**Hand-over note: five-axis gantry CNC router**

I visited a shop that trims formed plastic and composite panels and cuts moulds in wood, resin and plaster. They now turn each job over by hand and want a five-axis gantry router that does it in one clamping. Shops like theirs order singly; together we expect 40 machines a year. It is a middle-priced product.

**Work**
- Working area 2000 x 1200 mm with an upright tool, 500 mm of vertical travel.
- Work up to 350 mm high; work and fixture up to 2000 kg.
- The tool tilts at least 100° either way from straight down, and swings at least 300° either way about the vertical.
- 500 N of cutting force at the tool's tip; tools up to 5 kg.
- Spindle of at least 8 kW and 20,000 rpm.
- Rapid moves of at least 50 m/min in both horizontal directions.
- At least six tools, changed without a hand.

**Must fit**
- Their HSK F63 tool holders, and clamps with M10 nuts for 12 mm T-slots.
- 380 V, three phases and neutral, 50 Hz, 16 kW; shop air at 7 bar; chilled water.
- A fenced cell with a gate switch and its own stop buttons.

**Place**
- Floor space 4.8 m wide and 2.8 m deep, cabinet shut, with all travel inside it. Headroom 3.2 m.
- No more than 5.2 t, because of the floor.
- Fine, abrasive dust all day.

**Our means**
We are a machine builder with a welding shop, sheet-metal work, machining, grinding, painting and electrical assembly. Foundries, gear cutters, extruders, moulders, platers and the usual suppliers of drives and guides are within reach.

# The design

**What the brief asks of the structure**

The hardest case for the head is 500 N at the tip of a tilted tool. A holder and cutter put the tip 133 + 76 + 91 = 300 mm from the tilting axis, so each rotary axis must hold 500 x 0.3 = 150 N m. A 5 kg tool, centred about 0.2 m out, adds 10 N m. The table must carry 20 kN and still move at 50 m/min.

**1. The table moves under a fixed portal**

A travelling gantry over a fixed table needs a drive on each side, kept in step, or it racks. A moving table needs one screw in its middle. The price is a heavy slide when it is loaded.

The long side of the work lies along the beam. If the table travelled the 2000 mm instead, a 2030 mm table would sweep 4030 mm, against 2800 allowed. As built, the machine is 2.46 m deep.

**2. Both rotary axes are in the head**

Tilting the work loses at once: a 2000 mm table swings 1000 mm down, and its top is only 665 mm above the floor. A fork round the spindle would put a second leg in front of the tool, where mould walls are. So one arm stands behind the spindle. The tilting axis A crosses the vertical axis C.

**3. A hollow welded frame**

- The bed has two box girders of 250 x 430 mm, with 20 mm flanges and 15 mm webs, joined by 220 mm square tubes. Filling them with mineral casting would add 2 x 0.22 x 0.39 x 2.1 m x 2400 kg/m³ = 865 kg and take 4.7 t past the 5.2 t limit.
- Columns of 250 x 250 x 16 mm tube stand on bolted outriggers with feet of their own.
- The beam is 550 mm high. Two 100 mm tubes on its front carry the X rails 420 mm apart, which gives the overhanging ram a long lever.
- Frames are S235. Seats and pads are finished after welding, since welding pulls them out of line.

**4. Linear axes**

All run on size 30 rails and 40 mm ball screws. Four blocks carry the table: 20 kN / 4 = 5 kN each plus its own weight, against a rating of 38.7 kN. Even with the whole load over one block, that one would bear 20 + 1.5 = 21.5 kN.

| Axis | Drive | Gives |
|---|---|---|
| Y, table | 2 kW servo, 3:1, lead 40 | 2630 N, peak 7860 N |
| X, saddle | 2 kW servo, 3:1, lead 50 | 2110 N, peak 6290 N |
| Z, ram | 1.3 kW servo with brake, 1:1 belt, lead 10 | 4690 N |

With 2000 kg on a table of about 620 kg, Y can accelerate at no more than 7860 / 2620 = 3 m/s², and less near top speed.

The X screw turns at 1200 rpm for 60 m/min. With a simply supported far end its limit is 15.1 x 10⁷ x 40 / 2470² = 990 rpm. With both ends held it is 21.9 x 10⁷ x 40 / 2470² = 1436 rpm. So the far end has a bearing pair too, in a housing that lets it slide 1 mm each way as the screw warms. Both limits take the full 40 mm; the thread's root lowers them, so whip at top speed is to be tested.

**5. The ram hangs partly on air**

Two cylinders of 50 mm bore pull the ram up: 2 x π/4 x (50² - 20²) x 0.4 MPa = 1320 N. This relieves the Z motor. The motor has a brake, but a broken belt would part it from the screw. The air carries only part of the weight, so the ram could then sink on someone clamping work. The Z screw therefore has a spring-applied brake of its own, on a milled stand above its pulley. Without air, the ram with a 5 kg tool weighs about 1520 N and turns the screw with 1520 x 0.01 / 2π = 2.4 N m; this brake holds 8 N m. For that its disc must rub on steel, not on the stand's painted aluminium: before release, a steel friction plate must go between them, which the model still lacks. The brake has a radius of 51 mm. With the Z pulleys 100 mm apart, the motor would leave it only 35 mm, so they stand 125 mm apart.

Cylinders standing on the saddle's top, at 2500 mm, would end at 2500 + 868 = 3368 mm and miss the headroom. They stand on brackets at 1935 mm and end at 2803 mm.

**6. The head**

C and A each have the same drive: a braked 400 W servo, a 24:40 tooth belt and a hollow 120:1 strain wave reducer. At 65% efficiency it gives 1.27 x 120 x 40/24 x 0.65 = 165 N m against the 160 needed. By the same sum its peak is held to 455 N m, under the reducer's 459; if the efficiency proves higher, the current limit must come down.

The reducers' bores of 36 mm take power, water, air and signals along both axes. Slack in a loop under the ram's roof takes up the twist of C, so the control stops C at 360° each way.

- The arm is a closed box, sand-cast in A356. At 40 a year a pattern pays, and a core gives the hollow that milling can't reach. Two windows let the A motor and its belt in.
- The head plate and spindle cradle are milled from 6061, to save weight at the ram's end.
- A 16 mm pin stops A at 123.5°. On its radius of 108 mm it meets 455 / 0.108 = 4.2 kN.

**7. Tools and work holding**

An eight-pocket carousel stands in front of the right column, in line with the spindle. X runs 325 mm past the working range to reach it, so no swinging arm is needed. The bottom of the Z travel reaches down to the pockets.

Ten extruded 6063 planks at 120 mm pitch form the table top. Their slots are open at the right end, so T-nuts slide in.

**8. Cabinet, lines and stopping**

The cabinet is 420 mm wide and 1100 mm deep, with its door in the side. Turned broadside it would add 680 mm and make the machine 4.97 m wide.

Cables go through a duct into the left outrigger; from there most go up the column and along the beam. Three energy chains serve saddle, ram and table. The fence plugs into a guard socket. A stop first brakes all drives under power; 2 s later the contactor drops and the brakes close. Whether the spindle stands still by then with a 5 kg tool has to be worked out; if not, the gate needs a lock that holds until it does.

**Making**

- Plate parts: laser-cut (the saddle's thick spines flame-cut), welded, stress-relieved; pads milled, X rail seats ground in one setting.
- Tubes and bars: sawn, drilled in jigs.
- The ball screws' bearing housings: milled and bored from S235 blocks.
- Caps, spacers, the carousel's shaft and bearing pedestal: turned from C45; gears hobbed.
- Most covers and the cabinet's walls: 2 mm DC01, laser-cut, folded, powder-coated.
- Bought: spindle, reducers, servos, the Z screw's brake, screws, rails, bearings, cylinders, bellows, chains, control and switchgear.

**Assembly and service**

1. Weld and machine the bed, then level it.
2. Bolt on outriggers and columns.
3. Fit Y rails, screw, motor and bellows, then the table.
4. Lift on the beam; fit X rails and screw. Set the portal square to the table, then ream its dowel holes through both plates.
5. Add saddle, ram, Z drive and cylinders. Set the brake's stand true to the Z screw before tightening it.
6. Bolt on the C drive, the arm with its A drive, and the spindle.
7. Fit carousel, hood, chains, covers and cabinet; calibrate and cut a test piece.

Diamond pins clock the reducers while their pilots centre them, so a reducer can be changed without reaming. For work on the air system, the ram is lowered, the supply locked off and the tank drained. The Z belt can be changed only with the screw's brake and its stand taken off, and then nothing locks the ram; so the tool is taken out and the ram lowered to the end of its travel first, where a buffer catches it.

**Check against the brief**

- Area 2000 x 1200 mm, 500 mm vertical: met with an upright tool. With a level tool the tip is 300 mm off the C axis, so within that area a part machined on all four sides must be nearer 1400 x 600 mm.
- Work 350 mm high: met with an upright tool. The 167 mm tool rises 430 mm above the table. A level tool's axis stays at least 230 mm above it, so low side walls need a raised fixture. Under work 350 mm high it can add only 430 - 350 = 80 mm, which leaves the lowest 150 mm out of a level tool's reach; the buyer must be asked whether a slanting tool will do there. The lowest 70 mm of travel would put the upright tool below table level; the control keeps its tip above the table, by the tool's measured length.
- 2000 kg: met on the guides; the table's sag and its acceleration to be tested.
- Tilt and swing: met, 120° and 360° each way, with tools up to 170 mm from the spindle's nose. Longer ones could strike the Z rails, so the control refuses them.
- 500 N and a 5 kg tool: to be tested. The torque has only 5 N m to spare, and that rests on an assumed efficiency of 65%. Stiffness is open too; the arm is the softest link, at an estimated 0.4 mm at the tip with its cover off.
- Spindle: met, 10 kW and 24,000 rpm.
- Rapids: 60 m/min by gearing; to be tested loaded.
- Tools: met, eight pockets; whether the acetal forks hold a 5 kg tool is to be tested.
- Holders and T-slots: met, an HSK F63 spindle and 12 mm slots, 20 x 8 mm inside, for M10 nuts.
- 16 kW: to be tested. At rated power the motors give 10 + 2 x 2 + 1.3 + 3 x 0.4 = 16.5 kW, before losses. In a five-axis cut all but the carousel's run together, so the draw over a hard cycle must be worked out first; if it passes 16 kW, the spindle must be capped, though not under 8 kW. The 380 V connection is met: a four-pole main switch takes three phases and neutral.
- Air, water and fence: connections met; the flow of cooling water through the long, thin hoses to the spindle is to be tested. The carousel's gears run open and rely on the fence; against dust they must still get a cover.
- Space: met, 4.29 x 2.46 m and 2.80 m high.
- Mass: not yet shown. The estimate of 4.7 t leaves 0.5 t, and the parts still missing from the model will take some of that; to be weighed. With 2 t of work the floor bears 6.7 t, so the buyer must say whether the 5.2 t are for the machine alone.
- Dust: missed. Bellows cover the X guides and the Y screw, but the Y rails, the Z rails and the Z screw rely on wipers and oil, which is to be tested; if dust gets past, they need bellows too. The model has no dust extraction on the head. Dust of wood and composites harms the lungs, so before release the head must get a suction hood with a hose to an extractor. The arm must carry it, clear of the tilting spindle and the tool pockets, since A has only 5 N m to spare. The hood's shape, its flow of air and the hose's way past C, which turns 360° each way, have to be worked out; how much it catches from a tilted tool is to be tested.
- Middle price: not costed; parts and hours have to be priced for 40 a year.

design.py (build123d, millimetres) builds the pieces and their assembly, and ends with product, the parts list, where each made piece names the folder of its shop programs. Part 1 of 7:

FILE: design.py
"""Five-axis router with a fixed portal and a moving table, working area 2000 x 1200, with 500 of Z travel."""

import math
from contextlib import contextmanager
from typing import NamedTuple

from build123d import *


# The origin lies on the floor under the spindle. A pair of numbers is a span, from and to.
UP, DOWN, FRONT, BACK, LEFT, RIGHT = (0, 0, 1), (0, 0, -1), (0, -1, 0), (0, 1, 0), (-1, 0, 0), (1, 0, 0)
SIDES = (-1, 1)


def span(size, middle=0):
    return middle - size / 2, middle + size / 2


def row(pitch, count, middle=0):
    return [middle + pitch * (k - (count - 1) / 2) for k in range(count)]


def grid(xs, ys, zs):
    """All points with these coordinates; each is one number or several."""
    xs, ys, zs = (v if isinstance(v, (list, tuple)) else [v] for v in (xs, ys, zs))
    return [(x, y, z) for x in xs for y in ys for z in zs]


def circle_of(d, angles, z=0):
    return [(d / 2 * math.cos(math.radians(a)), d / 2 * math.sin(math.radians(a)), z) for a in angles]


def moved(place, points):
    return [tuple((place * Pos(p)).position) for p in points]


def turned(place, way):
    return tuple(round(v, 6) for v in (place * Pos(way)).position - place.position)


def frame(origin, x, z):
    return Plane(origin, x_dir=x, z_dir=z).location


# ---- Screws: ISO 261 pitches, ISO 273 holes, ISO 4762 (class 12.9), 7380 and 4032 heads
PITCH = {3: 0.5, 4: 0.7, 5: 0.8, 6: 1, 8: 1.25, 10: 1.5, 12: 1.75, 16: 2}
TAP_DRILL = {3: 2.5, 4: 3.3, 5: 4.2, 6: 5, 8: 6.8, 10: 8.5, 12: 10.2, 16: 14}
CLEAR = {3: 3.4, 4: 4.5, 5: 5.5, 6: 6.6, 8: 9, 10: 11, 12: 13.5, 16: 17.5}
SINK = {4: 8, 5: 10, 6: 11, 8: 15, 10: 17.5}
CAP_HEAD = {3: (5.5, 2.5), 4: (7, 3), 5: (8.5, 4), 6: (10, 5), 8: (13, 6), 10: (16, 8), 12: (18, 10), 16: (24, 14)}
BUTTON_HEAD = {4: (7.6, 2.2, 2.5), 5: (9.5, 2.75, 3)}
CLINCH_D, CLINCH_HOLE, CLINCH_Z = {4: 7.9, 5: 8.7}, {4: 5.4, 5: 6.4}, (-1.4, 2)  # self-clinching nuts S-M4-2 and S-M5-2
HEX_NUT = {6: (10, 5.2), 12: (18, 10.8), 16: (24, 14.8)}
CORNERS, SIX, TWELVE = (45, 135, 225, 315), range(0, 360, 60), range(15, 360, 30)
LEAD_IN, SKIM = 0.5, 1  # chamfer at seats; stock that is faced off a pad
SHEET, BEND_R = 2, 2  # all covers
DOWEL_D, DOWEL_L, PIN_D, PIN_L, PEG_D, PEG_L, REAM_STOCK = 12, 36, 8, 28, 4, 14, 0.3

# ---- Size 30 profile rail and block
RAIL_W, RAIL_H, RAIL_WAIST, RAIL_PITCH, RAIL_SINK = 28, 26, 20.5, 80, (14, 12)
BLOCK_W, BLOCK_H, BLOCK_L, BLOCK_STEEL, BLOCK_GAP, BLOCK_HOLES, BLOCK_THREAD = 60, 45, 97.4, 70, 6, 40, 10
SEAT_W, SEAT_H, SEAT_LEDGE, SEAT_PLAY, SEAT_RELIEF = 50, 15, 4, 0.1, (3.5, 0.5)


# ---- Ball screws, in a frame with z along the screw from its fixed bearing, and y away from the seat
class BallNut(NamedTuple):
    body: float
    length: float
    flange: float
    thick: float
    flats: float
    circle: float
    screw: int
    angles: tuple


FAST_NUT = BallNut(73, 88, 114, 17, 84, 93, 10, (30, 150, 210, 330))
FINE_NUT = BallNut(63, 93, 93, 14, 70, 78, 8, (15, 45, 135, 165, 195, 225, 315, 345))
SCREW_D, JOURNAL_D, JOURNAL_L, JOURNAL_THREAD, STUB_D, STUB_L, TAIL_L = 40, 30, 72, 28, 25, 38, 21
CLIP_GROOVE, CLIP_T, CLIP_D = 28.6, 1.5, 38
LEAD = {"X": 50, "Y": 40, "Z": 10}
THREAD_L = {"X": 2560, "Y": 1500, "Z": 670}
RANGE = {"X": [-1050, 1325], "Y": [-800, 400], "Z": [-430, 70], "C": [-360, 360], "A": [-120, 120]}  # X runs on to the tool setter and the tool pocket; the last 70 of Z reach the pocket, or lower a tilted tool
CENTRE_H, NUT_H = 62, 84  # from the screw's axis to its seat, and to the slide
NUT_FLOAT = 1  # play round a ball nut: it is run up to the fixed bearing, finds the axis there, and is then tightened
BEARING_OD, THRUST_W, TAIL_W = 62, 30, 16
TAIL_WEB, TAIL_THROAT = (-5, -1), 46  # the shoulder behind the buffer ring
GROWTH = 1  # the far bearings of X slide so far each way; the screw grows 0.03 a kelvin
DRIVE_W, DRIVE_Z, DRIVE_BASE, DRIVE_WINDOW, DRIVE_TOP, THROAT_D = 130, (-172, 2), 22, (-152, -44), 16, 52
DRIVE_BOLTS = grid(span(100), DRIVE_BASE - CENTRE_H, (-128, -68))
DRIVE_PINS = grid(span(100), -CENTRE_H, -98)
CAP_D, CAP_Z, CAP_CIRCLE, CAP_SEAT, CAP_GAP = 94, (2, 12), 80, 7, 0.3  # the gap under its flange lets the cap bear on the outer rings
RING_BORE, RING_L = 44, 25
SPACER_D, SPACER_L, LOCK_D, LOCK_L = 40, 17, 45, 20
COUPLING_D, COUPLING_Z = 63, (-147, -77)
STAND_W, STAND_TOP, STAND_Z, STAND_SINK, STAND_BOLT_X = 110, 48, (-10, 22), 23, 43
STAND_BOLTS = grid(span(2 * STAND_BOLT_X), STAND_TOP - STAND_SINK, 6)
THRUST_Z, THRUST_BOLTS = (-44, 2), grid(span(2 * STAND_BOLT_X), STAND_TOP - STAND_SINK, (-32, -11))
TURNED_ROUND = Rot(0, 180, 0)
FAR_HOUSING = TURNED_ROUND * Pos(0, 0, GROWTH)
HOUSING_W, HOUSING_L, HOUSING_LOW = 120, 60, 49
HOUSING_BOLTS = grid(span(90), NUT_H, span(36))
SWITCH_W, SWITCH_L, SWITCH_H, SWITCH_X, SWITCH_HOLES = 18, 36, 10, 45, 24
SWITCH_AT = {"X": (60, 2505), "Y": (138, 1408), "Z": (50, 582)}  # along each screw; each trips between the range's end and the buffer
LEAD_HOLES = {"Y": (SWITCH_X + 26, -CENTRE_H, SWITCH_AT["Y"][0]), "Z": (SWITCH_X, -CENTRE_H, SWITCH_AT["Z"][0] - 35)}
POCKET_R = 11


# ---- Servo motors, with the flange's face on z = 0 and the shaft along +z
class Servo(NamedTuple):
    square: float
    flange: float
    length: float
    spigot: float
    spigot_h: float
    circle: float
    screw: int
    shaft: float
    shaft_l: float


AXIS_SERVO = Servo(130, 12, 269, 110, 6, 145, 8, 24, 58)  # with its planetary gearbox
AXIS_RATIO, INDEX_RATIO = 3, 20
BRAKED_SERVO = AXIS_SERVO._replace(length=195)
HEAD_SERVO = Servo(60, 7, 122, 50, 3, 70, 5, 14, 30)
INDEX_SERVO = Servo(62, 8, 190, 44, 52, 70, 5, 16, 115)  # with its planetary gearbox

# ---- HTD 5M belts
BELT_PITCH, BELT_LINE, BELT_BACK, BELT_TOOTH, RIM, RIM_T = 5, 0.57, 1.7, 3, 3, 1
HEAD_TEETH, HEAD_BELT_W, Z_TEETH, Z_BELT_W = (40, 24), 15, 40, 25
C_CENTRES, A_CENTRES, Z_CENTRES = 111.8, 224.6, 125  # belts 385, 610 and 450 long

# ---- Bed
BED_L, BED_Y, BED_Z = 2130, 65, 75
GIRDER_X, GIRDER_W, GIRDER_H, GIRDER_FLANGE, GIRDER_WEB, GIRDER_END = 525, 250, 430, 20, 15, 12
GIRDER_L, GIRDER_TOP, BED_SIDE = BED_L - 2 * GIRDER_END, BED_Z + GIRDER_H, GIRDER_X + GIRDER_W / 2
GIRDER_RIBS, RIB_T, RIB_HOLE = row(480, 4, BED_Y), 12, (110, 260)
CROSS_SIZE, CROSS_WALL, CROSS_R, CROSS_TOP, CROSS_Y = 220, 12, 18, 394, row(520, 4, -55)
DECK_W, DECK_Y, PAD_T = 260, (-945, 865), 14
Y_SCREW = frame((0, -773, CROSS_TOP + PAD_T + CENTRE_H), LEFT, BACK)
Y_RAIL_X, Y_RAIL_L, Y_RAIL_Y = 605, 2080, 50
FOOT_Y, FOOT_OUT, FOOT_PLATE, FOOT_GUSSET, GUSSET_T = (-865, -205, 1060), 60, (95, 120, 20), (60, 75), 10
FOOT_D, FOOT_BASE, FOOT_NECK, FOOT_L = 80, 20, 32, 125
STOP_X, STOP_Y, STOP_W, STOP_L, STOP_H, STOP_BASE, STOP_WALL = 480, 790, 60, 70, 53, 22, 20
STOP_BOLTS, BUFFER_D, BUFFER_L, BUFFER_Z, BUFFER_STUD = grid(span(30), -32, STOP_BASE), 40, 30, 33, 13
MANIFOLD, MANIFOLD_HOLES, MANIFOLD_AT = (22, 170, 14), 154, (435, -610)

# ---- Outriggers and columns, about the column's axis
COLUMN_X, COLUMN_Y, COLUMN, COLUMN_WALL, COLUMN_R, CABLE_WAY = 1310, 590, 250, 16, 24, 160
OUT_Z, OUT_H, OUT_W, OUT_T, OUT_END, OUT_FLARE = 165, 170, 380, 15, 180, (750, 167)
OUT_PAD, OUT_PAD_Y, FLANGE_T, BASE_T = 24, (-570, 380), 19, 24
OUT_ROOT = BED_SIDE + OUT_PAD + FLANGE_T - COLUMN_X
OUT_BOLT_Y, OUT_BOLT_Z, OUT_WINDOW, OUT_WINDOW_X, DUCT_HOLE = (-335, -230, 230, 335), span(90), (152, 108), -481, 90
OUT_BAR, OUT_FEET = (90, 20), grid(135, span(300), 0)
OUT_DOWEL_Y = span(566)  # the portal's dowel holes are reamed through both plates, once it is bolted up square to the table
BASE_Z, BASE_W = OUT_Z + OUT_H / 2 + BASE_T, 360
BASE_BOLTS = grid(row(104, 4), span(320), 0) + grid(span(312), span(110), 0)
BASE_DOWELS, BASE_GUSSET, BASE_GUSSETS = grid(span(312), 0, 0), (58, 75), row(90, 3)
SPLIT_Z, SPLIT_W, SPLIT_BOLTS, SPLIT_DOWELS = 985, 340, grid(span(300), row(72, 4), 0), grid(span(300), 0, 0)
POST_Z = (BASE_Z + BASE_T, SPLIT_Z - FLANGE_T)
HATCH, HATCH_Z, HATCH_LAP, HATCH_SCREWS = (110, 180), 400, 30, grid(span(146), COLUMN / 2, span(216))

# ---- Beam, about the middle of its front web's face
BEAM = Pos(0, 520, 1645)
BEAM_L, BEAM_H, BEAM_D, BEAM_T, BEAM_BACK, BEAM_END = 3560, 550, 225, 15, 12, 12
WEB_H, CHORD, CHORD_WALL, CHORD_R = BEAM_H - 2 * BEAM_T, 100, 10, 15
X_RAIL_Z, X_RAIL_L, X_RAIL_X = (WEB_H - CHORD) / 2, 3040, 140
DIAPHRAGMS, FACE_RIBS, RIB_NOTCH = row(530, 7), (-1600, *row(400, 6, 150), 1600), (150, PAD_T)
X_SCREW = frame((-1145, BEAM.position.Y - PAD_T - CENTRE_H, BEAM.position.Z), UP, RIGHT)
X_PAD_W, X_DRIVE_PAD, X_TAIL_PAD = 140, (DRIVE_Z[0] + 2, 100), (2470, 2610)
BEAM_INLET, BEAM_OUTLET, WEB_HOLE = (110, 120), (420, 58, 90), (-1455, 120, 60)  # cable ways
BOX_X, BOX_FRONT, BOX_Z, BOX_CHAMFER = (1625, 1865), -200, (-300, 320), 22
BOX_SCREWS = grid((1660, 1750), BEAM_D, span(440, sum(BOX_Z) / 2))
GUIDE_L, GUIDE_FRONT, GUIDE_LIP, GUIDE_BACK, GUIDE_SCREWS = 1620, -180, 23, 44, row(500, 4)
PLEAT_T, END_FRAME, ANCHOR_T = 0.8, 2, 5
X_PLEATS, X_PLEAT_DEPTH, X_PLEAT_Y, X_PLEAT_Z, X_FRAME_Y = 45, 32, (-175, 60), (-295, 313), -196
X_FRAME_SCREWS = grid(0, -186.5, (-200, 20, 280))
TRAY_X, TRAY_W, TRAY_T, TRAY_Z, TRAY_LIP, TRAY_SCREWS = (-1250, 300), 130, 3, 30, 40, row(480, 4, -475)
SUPPLY_X, SUPPLY_Z, UNIT_HOLES = {"Water couplings": 620, "Air unit": 830, "Oil pump": 1050}, -60, 130

# ---- Y cover and bellows
Y_COVER_W, Y_COVER_L, Y_COVER_Z, Y_COVER_CHAMFER, Y_COVER_TAB = 270, 295, (270, 562), 42, (32, 100)
Y_COVER_SCREWS = grid(span(296), 0, (285, 358))
Y_PLEATS, Y_PLEAT_DEPTH, Y_PLEAT_W, Y_PLEAT_Z, Y_FRAME_W = 38, 20, 220, (412, 558), 264
Y_FRAME_SCREWS, ANCHOR_FOOT, ANCHOR_SCREWS = grid(span(246), 0, (440, 533)), 35, grid(span(200), 24, 0)
Y_TAIL_ANCHOR, TABLE_ANCHOR = 830, 80

# ---- Table, about the middle of its underside
TABLE = Pos(0, 200, GIRDER_TOP + SEAT_H + BLOCK_H)
TABLE_L, TABLE_W, EDGE_T, EDGE_H, TABLE_FRAME, TABLE_DECK = 2000, 1200, 15, 90, 55, 14
END_H = 75  # the end bars stay under the slots, so that T-nuts slide in
TABLE_RIB, TABLE_RIB_Y = (100, 50, 5, 8), (-450, -160, 160, 450)
SHOE, SHOE_Y, SHOE_SINK, NUT_PAD_W, NUT_PAD_SINK, DECK_ACCESS, STRIKER = (100, 120), 300, 24, 240, 33, 20, (40, 300, 50)
TABLE_MANIFOLD = frame((-300, -55, TABLE_FRAME), BACK, DOWN)
CHAIN_PAD, TABLE_EARTH = (50, 50, 22), (-400, 20, TABLE_FRAME)  # the pad keeps the chain under the ribs and the rear edge
NUT_PAD_Z = Y_SCREW.position.Z + NUT_H - TABLE.position.Z
PLANKS, PLANK_W, PLANK_H, PLANK_SCREWS, PLANK_FLOOR = 10, 120, 31, row(200, 10), 4
SLOT_W, SLOT_LIP, SLOT_ROOM, PLANK_VOID, PLANK_VOIDS = 12, 12, (20, 8), (18, 20), (-46, -24, 24, 46)  # DIN 650 T-slot 12, for DIN 508 M10 nuts
SETTER_AT, SETTER_SHELF, SETTER, SETTER_HOLES = (-1060, -560), (115, 100, 5, 50), (64, 56, 42), 76
AIR_RAIL_Y, AIR_RAIL_D, AIR_RAIL_Z, AIR_RAIL_HOLES, AIR_VALVE_Y = (-330, 560), 26, 50, 860, -455
AIR_RAIL_SLOT = 1.5  # under the screws' heads, the rail's holes are slots along it

# ---- Saddle, about the middle of its front face's lower edge
SADDLE = Pos(0, 321, 1380)
SADDLE_W, SADDLE_H, SADDLE_T, X_BLOCK_X, X_PAD_L, X_PAD_H = 540, 1120, 25, 220, 100, 80
X_AXIS_Z = BEAM.position.Z - SADDLE.position.Z
X_BLOCK_BOLTS = [(x + dx, z) for x in span(2 * X_BLOCK_X) for dx in span(BLOCK_HOLES) for z in span(BLOCK_HOLES)]
Z_RAIL_X, Z_RAIL_L = 91, 1110
Z_SCREW = frame((0, SADDLE.position.Y + SKIM - CENTRE_H, 2432), RIGHT, DOWN)
SADDLE_RIB_Z, SADDLE_RIB_D, SHELF_D, SHELF_T = 555, 260, 120, 15
SPINE_X, SPINE_T, SPINE_D, SPINE_LOW, SPINE_FLANK, SPINE_Z, SPINE_TAPER = 122, 40, 68, 29, 20, (80, 900), 200
SPINE_NOTCHES = span(DRIVE_W + 10, X_AXIS_Z), span(RAIL_W + 8, X_AXIS_Z + X_RAIL_Z)  # over the X drive and the upper rail
SADDLE_EARTH = grid((30, -30), SADDLE_T, 630)
CHAIN_ARM, CHAIN_ARM_Z = (160, 535, 10), 590
SADDLE_CABLES, SADDLE_AIR, HOOD_CABLE = (-225, 620, 50), grid(span(330), 0, 885), (185, 30)  # cable ways
HOOD_D, HOOD_Z, HOOD_CHAMFER, HOOD_BACK_Z, HOOD_SCREWS = 395, 585, 50, 720, [(40, 640), (210, 640), (40, 1060)]
Z_MOTOR = Pos(0, Z_SCREW.position.Y + Z_CENTRES, SADDLE.position.Z + SADDLE_H)
LANTERN_H, LANTERN_ROOF, LANTERN_GAP, LANTERN_FOOT, LANTERN_BOLTS = 55, 12, 76, (184, -10, 12), grid(span(160), (8, 50), 12)
Z_PULLEY_Z, TENSION = 7, 4

# ---- The Z screw's own brake, about the screw's axis at the saddle's top; it holds the ram if the belt breaks
SCREW_TOP = Z_MOTOR * Pos(0, -Z_CENTRES, 0)
BRAKE_LEGS, BRAKE_STAND_Y, BRAKE_STAND_Z, BRAKE_STAND_FOOT = (72, 104), (-54, 40, 54, 85), (40, 52), 12
BRAKE_STAND_BOLTS = grid(span(176), 74, BRAKE_STAND_FOOT)
BRAKE_D, BRAKE_L, BRAKE_CIRCLE, BRAKE_ANGLES, BRAKE_FOOT, BRAKE_LEAD = 102, 43, 90, (30, 150, 270), 15, (56, 0, 28)
BRAKE_DISC, BRAKE_HUB, BRAKE_SHAFT = (80, 10), (26, 36, 12), (15, 65)
TANK_D, TANK_L, TANK_Z, TANK_HOLES, SADDLE_MANIFOLDS = 150, 400, 990, 340, grid(span(380), SADDLE_T, 780)
BALANCE_Z, BALANCE_W, BALANCE_HOLES, BALANCE_PORT, BALANCE_TEE = 760, 50, 76, 30, 40

# ---- Balance cylinders: bore 50, with the collar and hole pattern of ISO 15552
CYL_X, CYL_Y, CYL_Z, CYL_L, CYL_CAP, CYL_SQUARE, CYL_BARREL, CYL_BORE, CYL_SPIGOT = 188, 190, 1935, 868, 26, 62, 54, 50, 12
CYL_HOLES, CYL_COLLAR, CYL_ROD, ROD_END, ROD_THREAD, PISTON_Z = 46.5, (40, 27), 20, 1775, 24, 2590
PERCH_X, PERCH_H, PERCH_T, PERCH_SHELF, PERCH_BOLTS = (140, 268), 105, 12, (85, 38), grid((220, 257), 0, (455, 507))
LUG, LUG_Y, LUG_Z, LUG_BOLTS, LUG_SINK = (80, 75, 50), 140, 32, grid(0, 158, (44, 70)), 9
FLOAT_D, FLOAT_STUD, ROD_PITCH = 30, 25, 1.5

# ---- Ram, about the C axis at its foot
RAM = Pos(0, 0, 1633)
RAM_W, RAM_H, RAM_Y, RAM_WALL, RAM_FOOT, RAM_ROOF = 260, 722, (-98, 256), 10, 19, 6
STRIP_W, STRIP_T, Z_BLOCKS = 65, 21, row(160, 3, 447)
YOKE_Z, YOKE_T, YOKE_Y, YOKE_TONGUE, RAM_RIB_Z, RAM_NOTCH = 651, 24, (168, 309), 110, 527, 200
RAM_BACK_Y, RAM_BACK_Z = 190, 255
RUNG, RUNG_Z, COVER_SCREW_X = (40, 8), (60, 220, 375, 680), span(170)
FOOT_WINDOW, RAM_INLET, HOSE_HOLE = (140, (-70, 170)), (100, 400, 56), 14
GROMMETS = {  # hole and wall
    "Cover grommet": (HOSE_HOLE, SHEET), "Ram grommet": (RAM_INLET[2], RAM_WALL), "Saddle grommet": (HOSE_HOLE, SADDLE_T), "Chain grommet": (SADDLE_CABLES[2], SADDLE_T),
    "Hood grommet": (HOOD_CABLE[1], SHEET), "Beam grommet": (BEAM_OUTLET[2], BEAM_BACK), "Web grommet": (WEB_HOLE[2], BEAM_T),
}
REGULATOR_AT, REGULATOR, REGULATOR_HOLES, HOSE_X, RELEASE_AT = grid(10, 0, (442, 577)), 30, 42, (-58, 78), (0, 0, 142)
PORT_SPAN, PORT_H, VALVE, VALVE_HOLES, FITTING_L = 54, 22, (22, 110, 32), 40, 24
HOSE_AT = grid(HOSE_X, 0, [z for _, _, z in REGULATOR_AT])
VALVE_AT = grid(RAM_WALL - RAM_W / 2, -40, (140, 297))
JUNCTION, JUNCTION_AT, RAM_MANIFOLD = (30, 70), (RAM_WALL - RAM_W / 2, 135, 175), (0, RAM_BACK_Y, 225)
POWER_BOX, POWER_BOX_AT, POWER_BOX_HOLES = (80, 50, 40), (88, RAM_BACK_Y, 140), 96
RAM_EARTH, LOOP_AT = (-75, RAM_BACK_Y, 110), (-25, 98, 692)  # the head's lines hang in a loop, which takes up the twist of C
LOOP_CLIP, LOOP_CLIP_HOLE = (38, 13, 1.5), (28, 0, 0)  # bore, width, band; the loop lies loose in it
LOOP_CLIP_AT = frame((LOOP_AT[0] / 2, LOOP_AT[1] / 2, -RAM_ROOF), (LOOP_AT[1], -LOOP_AT[0], 0), DOWN)  # under the roof

# ---- Hollow strain wave reducer 32, with its flange's seat on z = 0 and the output up
WAVE_OD, WAVE_FLANGE, WAVE_CIRCLE, WAVE_BODY, WAVE_DEPTH = 147, 11, 132, 115, 32.5
WAVE_OUT, WAVE_OUT_Z, WAVE_OUT_CIRCLE, WAVE_SHAFT, WAVE_BORE = 97, 25, 72, 44, 36
WAVE_IN, WAVE_IN_Z, WAVE_IN_CIRCLE, WAVE_RATIO = 54, -39.5, 45, 120
WAVE_SPIGOT, WAVE_PILOT = 5, 3  # the output stands out of its housing, and sinks into the link that it turns
FLANGE_PEG, OUTPUT_PEG = (WAVE_CIRCLE / 2, 0, 0), (WAVE_OUT_CIRCLE / 2, 0, WAVE_OUT_Z)
PEG_SHANK, PEG_HEAD, PEG_LAND, PEG_FLANK = 6.5, 3.98, 1, 30  # diamond pins; the round shank ends under the seat's face
WHEEL_Z, WHEEL_WEB, LINER_D, LINER_WALL, LINER_SEAT, LINER_Z, SHAFT_RELIEF = -79, 21, 34, 1, 34.05, (-82, 37), (50, 2)

# ---- Head; the arm and the spindle are drawn about the point where C and A cross
HEAD_PLATE, HEAD_PLATE_Y, HEAD_BOLTS, HEAD_SINK = (220, 35), (-84, 250), grid(span(184), (-62, 85, 230), 0), 12
HEAD_DOWELS = [(-92, 10, 0), (92, 160, 0)]
PIVOT = Pos(0, 0, 1325)
ARM_W, ARM_TOP, ARM_FRONT, ARM_BACK, ARM_LEG, ARM_CHIN, ARM_LOW = 144, 270, -62, 250, 120, 178, -93
ARM_HEEL, ARM_THROAT, ARM_WALL, ARM_ROOF, ARM_SEAT, ARM_COVER, PLUG_D, POINTER_T = 90, 58, 10, 16, 20, 4, 82, 4
ARM_X, ARM_SIDE, ARM_CEILING, ARM_SPOT_FACE, CAST_R = (-ARM_W / 2, ARM_W / 2 + ARM_COVER), 8, 257, 154, 3  # a closed box, with two windows under the left side's cover
ARM_PADS, ARM_PAD_Z = (PLUG_D / 2 + 2, (168, 180)), 252  # under the roof, for the hub's screws and the motor plate
ARM_SCREWS = [(-57, 222), (40, 263.5), (130, 263.5), (245, 240), (245, 130), (245, 20), (150, -82), (130, 85), (95, 152), (20, 183)]
MOTOR_WINDOW, HAND_HOLE = (28, 220), ((158, 228), (5, 95))
WINDOW_R = 50  # the motor window's lower front corner carries the arm's twist into the hub
ARM_FIELD_SINK, ARM_FIELDS = 1.5, (  # sunk in the right side, between a ledge and a slanted rib
    [(42, 218), (106, 154), (236, 154), (236, 256), (42, 256)], [(140, 138), (236, 42), (236, 138)], [(133, 122), (133, -80), (155, -80), (236, 1), (236, 19)])
C_DRIVE = frame((0, 0, PIVOT.position.Z + ARM_TOP - WAVE_PILOT + WAVE_OUT_Z), BACK, DOWN)  # x points to the motor
A_LEAN = 7.5  # the A motor stands to one side of the cables
A_DRIVE = PIVOT * Rot(0, -A_LEAN, 0) * frame((0, ARM_LEG, 0), UP, FRONT)
A_MOTOR = (-A_CENTRES * math.sin(math.radians(A_LEAN)), 168, A_CENTRES * math.cos(math.radians(A_LEAN)))
A_PLATE, A_PLATE_BOLTS, A_SHIM = (84, 12, 33), span(70), 1  # a shim of 0.5 to 1.5 sets the belt's tension
C_STAND, C_STAND_GAP, C_STAND_ROOF, C_STAND_BOLTS = (110, 66, 77), 68, 10, grid(span(90), span(40), 0)
CRADLE, CRADLE_Y, CRADLE_R, CRADLE_PLAY, CRADLE_SINK, CRADLE_BOLTS = (160, 170), (25, 117), 8, 0.04, 22, grid(0, 40, row(45, 3))
CRADLE_WAY = 88  # the lines rise through it behind the spindle
CRADLE_HOLDS = grid(span(112), CRADLE_Y[1], span(128))  # tooling holes
A_STOP, A_STOP_PIN, A_STOP_OUT, A_BUFFER = (0, ARM_LEG - SKIM, 108), (16, 32), 12, (20, 10)  # the cradle's sides meet it at 123.5 degrees
CRADLE_SWEEP, CRADLE_RELIEF = 96, 13  # the cradle's upper corners pass under the stop
SPINDLE_W, SPINDLE_D, SPINDLE_Z, SPINDLE_TOP, NOSE_Z, NOSE_D = 136, 110, (-91, 88), 160, -133, (84, 68)
PLUG_BOX_W, PLUG_BOX_Y, PLUG_BOX_Z, PLUG_BOX_CUT, PLUG_ROOM, PLUG_Z, LID_SCREWS = 100, 96, (86, 148), 20, (88, 126), 106, [(92, 96), (66, 137)]
SPINDLE_PLUGS = {"power": (0, 68, 24), "sensors": (-28, 78, 14), "flow": (-21, 63, 14), "return": (21, 63, 14), "release": (-37, 63, 12), "blast": (37, 63, 12)}  # x, y, diameter
SIDE_PLUGS = (-8, -22, 46), (12, 20, 14)  # y, z, diameter
STATOR_D, STATOR_Z, ROTOR_D, FRONT_PAIR, REAR_PAIR = 100, (-62, 45), 60, (45, 68, -115, 24), (30, 55, 62, 26)
HSK_D, HSK_FLANGE, HSK_TAPER, HSK_GROOVE, COLLET_NUT, HOLDER_L = 63, 26, (38, 35.6, 25), (55, 14, 8), (50, 24), 76  # DIN 69893 HSK F63, ER32
CUTTER_D, CUTTER_OUT, CUTTER_GRIP, CUTTER_FLUTES = 12, 91, 39, 55  # a tool of up to 170 from the nose swings clear of the Z rails; the control refuses a longer one
TOOL_TIP = [0, 0, PIVOT.position.Z + NOSE_Z - HOLDER_L - CUTTER_OUT]

# ---- Carousel, about its axis on top of its plate
CAROUSEL = Pos(1510, 0, 510)
POCKETS, POCKET_R_TOOL, EMPTY_POCKET, CUTTER_POCKET = range(0, 360, 45), 185, 45, 90
MAG_PLATE_X, MAG_PLATE_W, MAG_PLATE_T = (-60, 195), 146, 19
MAG_TUBE, MAG_ARM_Y, MAG_PAD, MAG_PAD_Z, MAG_FIN = (60, 120, 6, 9), (-85, 715), (200, 260), 470, (70, 30)
MAG_BOLTS, MAG_STRUT_Y = grid(0, span(160), row(100, 3)), COLUMN_Y + 15
PEDESTAL_D, PEDESTAL_H, PEDESTAL_FOOT, PEDESTAL_CIRCLE, MAG_BEARING = 80, 75, (112, 10), 97, (25, 52, 15)
MODULE, GEAR_TEETH, GEAR_Z, GEAR_W, BACKLASH, PINION_HUB = 2, (60, 30), 80, 16, 0.1, (44, 45)
GEAR_CENTRES = MODULE * sum(GEAR_TEETH) / 2
MAG_SHAFT_D, MAG_SEAT_D, MAG_THREAD, MAG_SPIGOT, MAG_CIRCLE = 40, 28, (16, 29), (12, 8), 27
DISC_D, DISC_Z, DISC_T, FORK_BOLTS, FORK_X, FORK_W, FORK_MOUTH = 280, 233, 12, grid(124, span(26), 0), (110, 205), 76, 53.6
DISC_DOWEL, DISC_DOWEL_DEPTH = (MAG_CIRCLE / 2, 0, 0), 18  # clocks the disc on its shaft; its hole is reamed through both, bolted up
WHEEL_KEY, PINION_KEY = (8, 7, 20, 4), (5, 5, 30, 3)  # DIN 6885: width, height, length, depth in the shaft
WHEEL_KEY_Z = LEAD_IN + WHEEL_KEY[2] / 2  # its upper round end lies in the shaft's shoulder
KEY_PLAY, NYLOC_H = 0.04, 19.6
HOME, HOME_D, HOME_X, HOME_Z, HOME_NUT, DOG_AT = Rot(0, 0, 35), 12, (52.5, 102.5), 107, 6, (42, 0, GEAR_W)  # the switch sees a screw's head on the wheel
HOME_POST, HOME_FOOT, HOME_W, HOME_T, HOME_SCREWS = 68, 40, 24, 5, grid((91, 101), 0, 0)

# ---- Cabinet, about the middle of its front's lower edge
CABINET = Pos(-2190, -100, 70)
CAB_W, CAB_D, CAB_H, CAB_FLOOR, CAB_RETURN = 420, 1100, 1370, 5, 60
CAB_FEET = grid(span(340), (90, 1010), 0)
DOORWAY = (CAB_RETURN, CAB_D - CAB_RETURN), (CAB_FLOOR + CAB_RETURN, CAB_H - SHEET - CAB_RETURN)  # in the left side
DOOR_LAP, DOOR_DEEP, DOOR_OUT, SEAL_LAP = 40, 14, 17, (3, 18)
DOOR = CABINET * Pos(-CAB_W / 2 - DOOR_OUT, 0, 0)
LEAF_T, LEAF_H, KNUCKLE_D, HINGE_PIN, LEAF_HOLES, HINGE_Z = 4, 60, 14, 6, (48, 36), row(480, 3, CAB_H / 2)
HINGES = [Pos(-LEAF_T / 2, CAB_D + LEAF_T / 2, z) for z in HINGE_Z]
WALL_LEAF_SCREWS, DOOR_LEAF_SCREWS = grid(LEAF_HOLES[0], -LEAF_T / 2, span(36)), grid(LEAF_T / 2, -LEAF_HOLES[1], span(36))
LOCK_AT, LOCK_BARREL, LOCK_SQUARE, TONGUE = grid(0, 85, span(700, CAB_H / 2)), 14, 9, (40, 20, 4)
PANEL, PANEL_Z, PANEL_LAP, PANEL_DEPTH, PANEL_SCREWS = (360, 196, 8), (1222, 1022), 16, 60, grid(span(344), 0, span(180))
SCREEN, SCREEN_X, SCREEN_ROOM, STOP_AT, START_AT = (190, 150), -62, 1.5, (-130, -42), (-130, 45)
BUTTON_AT, BUTTON_HOLE, BUTTON_D, BEZEL_D = grid((-85, 45), 0, 855), 22.3, 22, 30  # IEC 60947-5-1 panel hole
PENDANT_AT, PENDANT, SOCKET_AT = (-90, 0, 625), (76, 40, 160), (-85, 0, 400)
FAN_AT, FAN, FAN_HOLE, FAN_SCREWS = grid(span(190), 0, 85) + grid(span(190), CAB_D, 1250), 120, 100, 104
RACK_X, RACK_Y, RACK_Z, RACK_T = 175, (200, 1000), (220, 1200), 4
DUCT, DUCT_FLANGE, DUCT_SCREWS = (100, 3, 6), (150, 130, 5), grid(0, span(130), span(100))
DUCT_AT = (CAB_W / 2, COLUMN_Y - CABINET.position.Y, OUT_Z - CABINET.position.Z)
INLET_AT, GLAND_D, ISOLATOR_AT, ISOLATOR = (0, CAB_D, 120), 32, (0, CAB_D, 900), (64, 74, 80)
GUARD_AT = (100, CAB_D, 120)  # socket for the fence's gate switch and stop buttons
EARTH_AT, DOOR_EARTH, STRAP_Y, TERMINAL_T, TERMINAL_L = grid(RACK_X, (950, 880), 270), (SHEET, 900, 270), -150, 1.5, 26
DIN_RAIL, DIN_AT, DIN_SCREWS = (500, 35, 7.5), (520, 330), grid(span(480), 0, 0)  # IEC 60715 top-hat rail
ON_DIN_RAIL = "Earth block", "Neutral block", "Safety relay", "Branch breakers"
SWITCHGEAR = {  # width, height, depth, and places (y, z) on the mounting plate
    "Axis drive": (90, 190, 180, [(y, 1060) for y in row(110, 3, 390)]),
    "Head drive": (50, 170, 170, [(y, 800) for y in row(110, 3, 390)]),
    "Spindle inverter": (220, 350, 200, [(800, 980)]),
    "Power supply": (60, 130, 115, [(290, 560)]),
    "Braking resistor": (50, 220, 60, [(y, 1000) for y in (620, 960)]),
    "Earth block": (160, 60, 55, [(385, DIN_AT[1])]),
    "Neutral block": (45, 60, 55, [(500, DIN_AT[1])]),
    "Safety relay": (45, 110, 115, [(565, DIN_AT[1])]),
    "Branch breakers": (144, 90, 80, [(675, DIN_AT[1])]),
    "Contactor": (55, 100, 100, [(700, 560)]),
    "Line filter": (80, 200, 90, [(810, 560)]),
    "Main breaker": (75, 130, 70, [(920, 560)]),
}
BOARD, BOARD_AT, BOARD_HOLES, STANDOFF_L = (220, 100, 1.6), (480, 560), grid(row(105, 3), span(90), 0), 10
FIELD_PLUGS = {**dict(zip(("X limits", "Y limits", "Z limits", "home", "setter", "pressure"), row(15, 6, -52))), "water": 15, "ram": 46, "table air": 75, "oil pump": 89}
BOARD_PLUGS = {**{name: (x, -40, BOARD[2]) for name, x in FIELD_PLUGS.items()}, "control": (-30, 40, BOARD[2]), "supply": (85, 40, BOARD[2])}

# ---- Energy chains: width, height, bend radius, and the two straight runs in links
LINK_PITCH, LINK_WALL = 50, 4
X_CHAIN, X_CHAIN_Y = (110, 45, 125, 12, 15), 820
Y_CHAIN, Y_CHAIN_X, Y_TRAY = (44, 26, 63, 6, 10), -270, (56, (110, 880), 24)
Z_CHAIN, Z_CHAIN_AT, CHAIN_HORN = (50, 45, 100, 6, 3), (-245, 2045), (150, 60, 70, 5)
CHAIN_ENDS = {
    "X": Pos(0, X_CHAIN_Y, SADDLE.position.Z + CHAIN_ARM_Z),
    "Y": TABLE * frame((Y_CHAIN_X, TABLE_RIB_Y[2] - LINK_PITCH / 2, TABLE_FRAME - TABLE_RIB[1] - CHAIN_PAD[2]), FRONT, UP),
    "Z": frame((Z_CHAIN_AT[0], SADDLE.position.Y, Z_CHAIN_AT[1]), DOWN, BACK),
}


# ======== Features that many pieces share; each works on the open BuildPart
CUT = Mode.SUBTRACT
ON_BASE = (Align.CENTER, Align.CENTER, Align.MIN)


def facing(point, way):
    return Plane(point, z_dir=way).location


def against(way):
    return tuple(-v for v in way)


def shifted(points, way, by):
    return [tuple(Vector(p) + Vector(way) * by) for p in points]


def block(x, y, z, mode=Mode.ADD):
    with Locations(tuple(sum(s) / 2 for s in (x, y, z))):
        Box(*(abs(b - a) for a, b in (x, y, z)), mode=mode)


def rod(d, z, mode=Mode.ADD):
    with Locations((0, 0, min(z))):
        Cylinder(d / 2, abs(z[1] - z[0]), align=ON_BASE, mode=mode)


def boss(points, way, d, length, mode=Mode.ADD):
    with Locations(*[facing(p, way) for p in points]):
        Cylinder(d / 2, length, align=ON_BASE, mode=mode)


def drill(points, way, d, depth):
    boss(points, way, d, depth, CUT)


def blind_tap(points, way, m, depth):
    drill(points, way, m, depth)
    drill(points, way, TAP_DRILL[m], depth + 3 * PITCH[m])


def blind_ream(points, way, d, depth):
    drill(points, way, d, depth)
    drill(points, way, d - REAM_STOCK, depth + 2)


def counterbore(points, way, m, depth, sink):
    drill(points, way, CLEAR[m], depth)
    drill(points, way, SINK[m], sink)


def seat(point, way, d, depth):
    """A bore with a lead-in."""
    drill([point], way, d, depth)
    with Locations(facing(point, way)):
        Cone(d / 2 + LEAD_IN, d / 2, LEAD_IN, align=ON_BASE, mode=CUT)


def across(axis, at):
    """The sketch plane square to an axis; it is drawn in (y, z), (x, z) or (x, y)."""
    return {"x": Plane.YZ.offset(min(at)), "y": Plane.XZ.offset(-max(at)), "z": Plane.XY.offset(min(at))}[axis]


def prism(axis, at, outline, radius=0, mode=Mode.ADD):
    with BuildSketch(across(axis, at)) as shape:
        with BuildLine():
            Polyline(*outline, close=True)
        make_face()
        if radius:
            fillet(shape.vertices(), radius)
    extrude(shape.sketch, abs(at[1] - at[0]), dir=across(axis, at).z_dir, mode=mode)


def oblong(u, v):
    return [(u[0], v[0]), (u[1], v[0]), (u[1], v[1]), (u[0], v[1])]


def window(axis, at, u, v, radius):
    prism(axis, at, oblong(u, v), radius, CUT)


def hexagon(flats, z, mode=Mode.ADD):
    prism("z", z, [p[:2] for p in circle_of(flats / math.cos(math.pi / 6), SIX)], mode=mode)


def box_tube(axis, at, w, h, wall, radius):
    prism(axis, at, oblong(span(w), span(h)), radius)
    window(axis, at, span(w - 2 * wall), span(h - 2 * wall), radius - wall)


def lathe(profile, mode=Mode.ADD):
    """Revolves (diameter, z) points about z."""
    with BuildSketch(Plane.XZ) as half:
        with BuildLine():
            Polyline(*[(d / 2, z) for d, z in profile], close=True)
        make_face()
    revolve(half.sketch, Axis.Z, mode=mode)


def fold(axis, at, line, t=SHEET):
    """Folded sheet. The line is its outer face and turns left at each bend."""
    points = [Vector(p) for p in line]
    lefts = [Vector(a.Y - b.Y, b.X - a.X).normalized() for a, b in zip(points, points[1:])]
    inner = [p + (m + n) * (t / (1 + m.dot(n))) for p, m, n in zip(points, lefts[:1] + lefts, lefts + lefts[-1:])]
    with BuildSketch(across(axis, at)) as shape:
        with BuildLine():
            FilletPolyline(*points, radius=max(BEND_R, t) + t)
            FilletPolyline(*inner, radius=max(BEND_R, t))
            Line(points[0], inner[0])
            Line(points[-1], inner[-1])
        make_face()
    extrude(shape.sketch, abs(at[1] - at[0]), dir=across(axis, at).z_dir)


def slots(points, length, d, depth):
    """Slots along y, cut down from the points."""
    with BuildSketch(Plane.XY.offset(points[0][2])) as shape:
        with Locations(*[p[:2] for p in points]):
            SlotCenterToCenter(length, d, rotation=90)
    extrude(shape.sketch, -depth, mode=CUT)


def rail_holes(length):
    return row(RAIL_PITCH, round(length / RAIL_PITCH))


def switch_holes(axis):
    return [(SWITCH_X, -CENTRE_H, z + dz) for z in SWITCH_AT[axis] for dz in span(SWITCH_HOLES)]


def on_seat(points, along=0):
    """Where a bearing housing's screws meet its seat, in the ball screw's frame."""
    return [(x, -CENTRE_H, z + along) for x, _, z in points]


def far_end_holes(axis, size, place):
    """Where an energy chain's second end is screwed to the piece that stands at that place."""
    wide, high, radius, first, second = size
    return moved(place.inverse() * CHAIN_ENDS[axis], grid((second - first - 0.5) * LINK_PITCH, span(wide / 2), -high - 2 * radius))


# ======== Bed
def make_girder_bottom():
    with BuildPart() as plate:
        Box(GIRDER_W, GIRDER_L, GIRDER_FLANGE)
    return plate.part


def make_girder_top():
    top = GIRDER_FLANGE / 2
    with BuildPart() as plate:
        Box(GIRDER_W, GIRDER_L, GIRDER_FLANGE)
        drill([(STOP_X - GIRDER_X + x, s * (STOP_Y - y) - BED_Y, top) for s in SIDES for x, y, _ in STOP_BOLTS], DOWN, 12, GIRDER_FLANGE)
        drill(grid(MANIFOLD_AT[0] - GIRDER_X, span(MANIFOLD_HOLES, MANIFOLD_AT[1] - BED_Y), top), DOWN, 5, GIRDER_FLANGE)
    return plate.part


def make_girder_web():
    with BuildPart() as plate:
        Box(GIRDER_WEB, GIRDER_L, GIRDER_H - 2 * GIRDER_FLANGE)
        drill([(GIRDER_WEB / 2, COLUMN_Y - BED_Y, OUT_Z - BED_Z - GIRDER_H / 2)], LEFT, DUCT_HOLE, GIRDER_WEB)  # cable way
    return plate.part


def make_girder_rib():
    with BuildPart() as plate:
        Box(GIRDER_W - 2 * GIRDER_WEB, RIB_T, GIRDER_H - 2 * GIRDER_FLANGE)
        window("y", span(RIB_T), span(RIB_HOLE[0]), span(RIB_HOLE[1]), 40)
    return plate.part


def make_girder_end():
    with BuildPart() as plate:
        prism("y", span(GIRDER_END), oblong(span(GIRDER_W), span(GIRDER_H)), 2)
    return plate.part


def make_cross_member():
    with BuildPart() as tube:
        box_tube("x", span(2 * GIRDER_X - GIRDER_W), CROSS_SIZE, CROSS_SIZE, CROSS_WALL, CROSS_R)
        drill(far_end_holes("Y", Y_CHAIN, Pos(0, CROSS_Y[2], CROSS_TOP + SHEET - CROSS_SIZE / 2)), DOWN, 5, CROSS_WALL)
    return tube.part


def make_front_member():
    with BuildPart() as tube:
        box_tube("x", span(2 * GIRDER_X - GIRDER_W), CROSS_SIZE, CROSS_SIZE, CROSS_WALL, CROSS_R)
        drill(moved(Pos(0, -CROSS_SIZE / 2, CROSS_SIZE / 2 - CROSS_TOP), Y_COVER_SCREWS), BACK, 5, CROSS_WALL)
    return tube.part


def make_screw_deck():
    screw = Pos(0, 0, -CROSS_TOP) * Y_SCREW
    with BuildPart() as plate:
        block(span(DECK_W), DECK_Y, (0, PAD_T))
        drill(moved(screw, on_seat(DRIVE_BOLTS) + on_seat(STAND_BOLTS, THREAD_L["Y"])), DOWN, 10, PAD_T)
        drill(moved(screw, DRIVE_PINS), DOWN, PIN_D, PAD_T)
        drill(moved(screw, switch_holes("Y")), DOWN, 4, PAD_T)
        drill(moved(screw, [LEAD_HOLES["Y"]]), DOWN, 14, PAD_T)
        drill(moved(Pos(0, Y_TAIL_ANCHOR, PAD_T), ANCHOR_SCREWS), DOWN, 5, PAD_T)
    return plate.part


def make_y_chain_tray():
    wide, long, lip = Y_TRAY
    with BuildPart() as channel:
        fold("y", long, [(-wide / 2, lip), (-wide / 2, 0), (wide / 2, 0), (wide / 2, lip)])
        drill(far_end_holes("Y", Y_CHAIN, Pos(Y_CHAIN_X, 0, CROSS_TOP)), DOWN, CLEAR[5], SHEET)
    return channel.part


def rail_seat(length):
    block(span(length), span(SEAT_W), (0, SEAT_H))
    block(span(length), (RAIL_W / 2 + SEAT_PLAY, SEAT_W / 2), (SEAT_H, SEAT_H + SEAT_LEDGE))  # the rail's shoulder
    drill(grid(rail_holes(length), 0, SEAT_H), DOWN, 8, SEAT_H)


def make_y_rail_seat():
    with BuildPart() as bar:
        rail_seat(Y_RAIL_L)
    return bar.part


def make_foot_plate():
    out, wide, thick = FOOT_PLATE
    with BuildPart() as plate:
        block((0, out), span(wide), (0, thick))
        drill([(FOOT_OUT, 0, thick)], DOWN, CLEAR[16], thick)
    return plate.part


def make_foot_gusset():
    top, high = FOOT_GUSSET
    with BuildPart() as plate:
        prism("y", span(GUSSET_T), [(0, 0), (FOOT_PLATE[0], 0), (top, high), (0, high)])
    return plate.part


def make_buffer_bracket():
    with BuildPart() as angle:
        block(span(STOP_W), (-STOP_L, 0), (0, STOP_BASE))
        block(span(STOP_W), (-STOP_WALL, 0), (0, STOP_H))
        drill(STOP_BOLTS, DOWN, CLEAR[12], STOP_BASE)
        drill([(0, 0, BUFFER_Z)], FRONT, 8, STOP_WALL)
    return angle.part


# ======== Outriggers and columns
def make_outrigger_pad():
    with BuildPart() as plate:
        block((0, OUT_PAD), OUT_PAD_Y, span(OUT_H))
        drill(grid(OUT_PAD, OUT_BOLT_Y, OUT_BOLT_Z), LEFT, 16, OUT_PAD)
        drill(grid(OUT_PAD, OUT_DOWEL_Y, 0), LEFT, DOWEL_D, OUT_PAD)
        drill([(OUT_PAD, 0, 0)], LEFT, DUCT_HOLE, OUT_PAD)
    return plate.part


def make_outrigger_flange():
    with BuildPart() as plate:
        block((-FLANGE_T, 0), span(OUT_FLARE[0]), span(OUT_H))
        drill(grid(0, OUT_BOLT_Y, OUT_BOLT_Z), LEFT, CLEAR[16], FLANGE_T)
        drill(grid(0, OUT_DOWEL_Y, 0), LEFT, DOWEL_D, FLANGE_T)
        drill([(0, 0, 0)], LEFT, DUCT_HOLE, FLANGE_T)
    return plate.part


def make_outrigger_plate():
    half = [(OUT_ROOT, OUT_FLARE[0] / 2), (OUT_ROOT + OUT_T, OUT_FLARE[0] / 2), (OUT_ROOT + OUT_FLARE[1], OUT_W / 2), (OUT_END, OUT_W / 2)]
    with BuildPart() as plate:
        prism("z", span(OUT_T), [(x, -y) for x, y in half] + half[::-1])
        rod(CABLE_WAY, span(OUT_T), CUT)
        drill(shifted(OUT_FEET, UP, OUT_T / 2), DOWN, 20, OUT_T)
    return plate.part


def make_outrigger_web():
    with BuildPart() as plate:
        block((OUT_ROOT, OUT_END), span(OUT_T), span(OUT_H - 2 * OUT_T))
        window("y", span(OUT_T), span(OUT_WINDOW[0], OUT_WINDOW_X), span(OUT_WINDOW[1]), 8)
    return plate.part


def make_outrigger_cap():
    with BuildPart() as plate:
        block((-OUT_T, 0), span(OUT_W - 2 * OUT_T), span(OUT_H - 2 * OUT_T))
        drill([(0, 0, 0)], LEFT, DUCT_HOLE, OUT_T)
        drill(DUCT_SCREWS, LEFT, 5, OUT_T)
        drill([(0, STRAP_Y, 0)], LEFT, 6, OUT_T)
    return plate.part


def make_foot_bar():
    wide, thick = OUT_BAR
    with BuildPart() as bar:
        block((OUT_END - wide, OUT_END), span(OUT_W), (-thick, 0))
        drill(OUT_FEET, DOWN, 16, thick)
    return bar.part


def column_plate(size, thick, bolts, d, dowels):
    """Its machined face lies on z = 0."""
    with BuildPart() as plate:
        prism("z", (0, thick), oblong(span(size[0]), span(size[1])), 3)
        rod(CABLE_WAY, (0, thick), CUT)
        drill(bolts, UP, d, thick)
        drill(dowels, UP, DOWEL_D, thick)
    return plate.part


def make_column_pad():
    return column_plate((BASE_W, OUT_W), BASE_T, BASE_BOLTS, 16, BASE_DOWELS)


def make_column_base():
    return column_plate((BASE_W, OUT_W), BASE_T, BASE_BOLTS, CLEAR[16], BASE_DOWELS)


def make_column_flange():
    return column_plate((SPLIT_W, COLUMN), FLANGE_T, SPLIT_BOLTS, CLEAR[12], SPLIT_DOWELS)


def make_column_post():
    with BuildPart() as tube:
        box_tube("z", (0, POST_Z[1] - POST_Z[0]), COLUMN, COLUMN, COLUMN_WALL, COLUMN_R)
        window("y", (COLUMN / 2 - COLUMN_WALL, COLUMN / 2), span(HATCH[0]), span(HATCH[1], HATCH_Z), POCKET_R)
        drill(shifted(HATCH_SCREWS, UP, HATCH_Z), FRONT, 5, COLUMN_WALL)
    return tube.part


def make_column_stub():
    with BuildPart() as tube:
        box_tube("z", (0, BEAM.position.Z - BEAM_H / 2 - SPLIT_Z - FLANGE_T), COLUMN, COLUMN, COLUMN_WALL, COLUMN_R)
    return tube.part

def make_column_gusset():
    out, high = BASE_GUSSET
    with BuildPart() as plate:
        prism("x", span(GUSSET_T), [(0, 0), (out, 0), (out, GUSSET_T), (GUSSET_T, high), (0, high)])
    return plate.part


def make_access_plate():
    with BuildPart() as plate:
        prism("y", (0, SHEET), oblong(span(HATCH[0] + 2 * HATCH_LAP), span(HATCH[1] + 2 * HATCH_LAP)), 6)
        drill(shifted(HATCH_SCREWS, FRONT, COLUMN / 2), BACK, CLEAR[5], SHEET)
    return plate.part


# ======== Beam
def make_beam_top():
    with BuildPart() as plate:
        block(span(BEAM_L), (-CHORD, BEAM_D), span(BEAM_T))
    return plate.part


def guide_screws(z):
    return [(s * GUIDE_L / 2 + x, -CHORD, z) for s in SIDES for x in GUIDE_SCREWS]


def make_beam_bottom():
    with BuildPart() as plate:
        add(make_beam_top())
        drill(grid(span(2 * COLUMN_X), BEAM_INLET[0], BEAM_T / 2), DOWN, BEAM_INLET[1], BEAM_T)
        blind_tap(guide_screws(0), BACK, 5, 12)
    return plate.part


def make_beam_web():
    with BuildPart() as plate:
        block(span(BEAM_L), (0, BEAM_T), span(WEB_H))
        drill([(WEB_HOLE[0], 0, WEB_HOLE[1])], BACK, WEB_HOLE[2], BEAM_T)
    return plate.part


def box_screws():
    return [(s * x, y, z) for s in SIDES for x, y, z in BOX_SCREWS]


def unit_screws(y):
    return [p for x in SUPPLY_X.values() for p in grid(span(UNIT_HOLES, x), y, SUPPLY_Z)]


def make_beam_back():
    with BuildPart() as plate:
        block(span(BEAM_L), (BEAM_D - BEAM_BACK, BEAM_D), span(WEB_H))
        drill([(BEAM_OUTLET[0], BEAM_D, BEAM_OUTLET[1])], FRONT, BEAM_OUTLET[2], BEAM_BACK)
        drill(box_screws() + grid(TRAY_SCREWS, BEAM_D, TRAY_Z + 1.5 * TRAY_LIP) + unit_screws(BEAM_D), FRONT, 5, BEAM_BACK)
    return plate.part


def make_beam_diaphragm():
    inside = (BEAM_T, BEAM_D - BEAM_BACK)
    with BuildPart() as plate:
        block(span(RIB_T), inside, span(WEB_H))
        window("x", span(RIB_T), span(RIB_HOLE[0], sum(inside) / 2), span(RIB_HOLE[1]), 40)
    return plate.part


def make_beam_chord():
    with BuildPart() as tube:
        box_tube("x", span(BEAM_L), CHORD, CHORD, CHORD_WALL, CHORD_R)
    return tube.part


def make_beam_rib():
    half = [(0, WEB_H / 2 - CHORD), (CHORD_R - CHORD, WEB_H / 2 - CHORD), (CHORD_R - CHORD, RIB_NOTCH[0] - RIB_NOTCH[1]), (-RIB_NOTCH[1], RIB_NOTCH[0] / 2)]
    with BuildPart() as plate:
        prism("x", span(RIB_T), half + [(y, -z) for y, z in half[::-1]])
    return plate.part


def anchor_screws(x):
    return grid(x, -CHORD / 2, row(100, 3))


def make_beam_end():
    with BuildPart() as plate:
        block(span(BEAM_END), (-CHORD, BEAM_D), span(BEAM_H))
        drill(anchor_screws(BEAM_END / 2), LEFT, 5, BEAM_END)
    return plate.part


def make_x_rail_seat():
    """Two lengths fit the router; they are butt-welded, and ground through as one on the finished beam"""
    shoulder, (wide, deep) = RAIL_W / 2 + SEAT_PLAY, SEAT_RELIEF
    with BuildPart() as bar:
        rail_seat(X_RAIL_L / 2)
        block(span(X_RAIL_L / 2), (shoulder - wide, shoulder), (SEAT_H - deep, SEAT_H), CUT)
    return bar.part


def make_x_drive_pad():
    with BuildPart() as plate:
        block(span(X_PAD_W), (-CENTRE_H - PAD_T, -CENTRE_H), X_DRIVE_PAD)
        drill(on_seat(DRIVE_BOLTS), FRONT, 10, PAD_T)
        drill(DRIVE_PINS, FRONT, PIN_D, PAD_T)
        drill(switch_holes("X")[:2], FRONT, 4, PAD_T)
    return plate.part


def make_x_tail_pad():
    with BuildPart() as plate:
        block(span(X_PAD_W), (-CENTRE_H - PAD_T, -CENTRE_H), [z - THREAD_L["X"] for z in X_TAIL_PAD])
        drill(moved(FAR_HOUSING, on_seat(THRUST_BOLTS)), FRONT, 10, PAD_T)
        drill(on_seat(switch_holes("X")[2:], -THREAD_L["X"]), FRONT, 4, PAD_T)
    return plate.part


def box_outline(inset=0):
    end, front, cut = BOX_X[1] - BOX_X[0] - inset, BOX_FRONT + inset, BOX_CHAMFER
    return [(0, front), (end - cut, front), (end, front + cut), (end, BEAM_D + SHEET - inset), (0, BEAM_D + SHEET - inset)]


def make_end_box():
    with BuildPart() as cover:
        fold("z", span(BOX_Z[1] - BOX_Z[0] - 2 * SHEET), box_outline())
        drill(moved(Pos(-BOX_X[0], 0, -sum(BOX_Z) / 2), BOX_SCREWS), BACK, CLEAR[6], SHEET)
    return cover.part


def make_end_box_lid():
    with BuildPart() as lid:
        prism("z", span(SHEET), box_outline(), BEND_R)
    return lid.part


def make_bellows_guide():
    with BuildPart() as channel:
        fold("x", span(GUIDE_L - 1), [(GUIDE_FRONT, GUIDE_LIP), (GUIDE_FRONT, 0), (-CHORD, 0), (-CHORD, GUIDE_BACK)])
        drill(grid(GUIDE_SCREWS, -CHORD, (BEAM_T - BEAM_H) / 2 - BOX_Z[0]), FRONT, CLEAR[5], SHEET)
    return channel.part
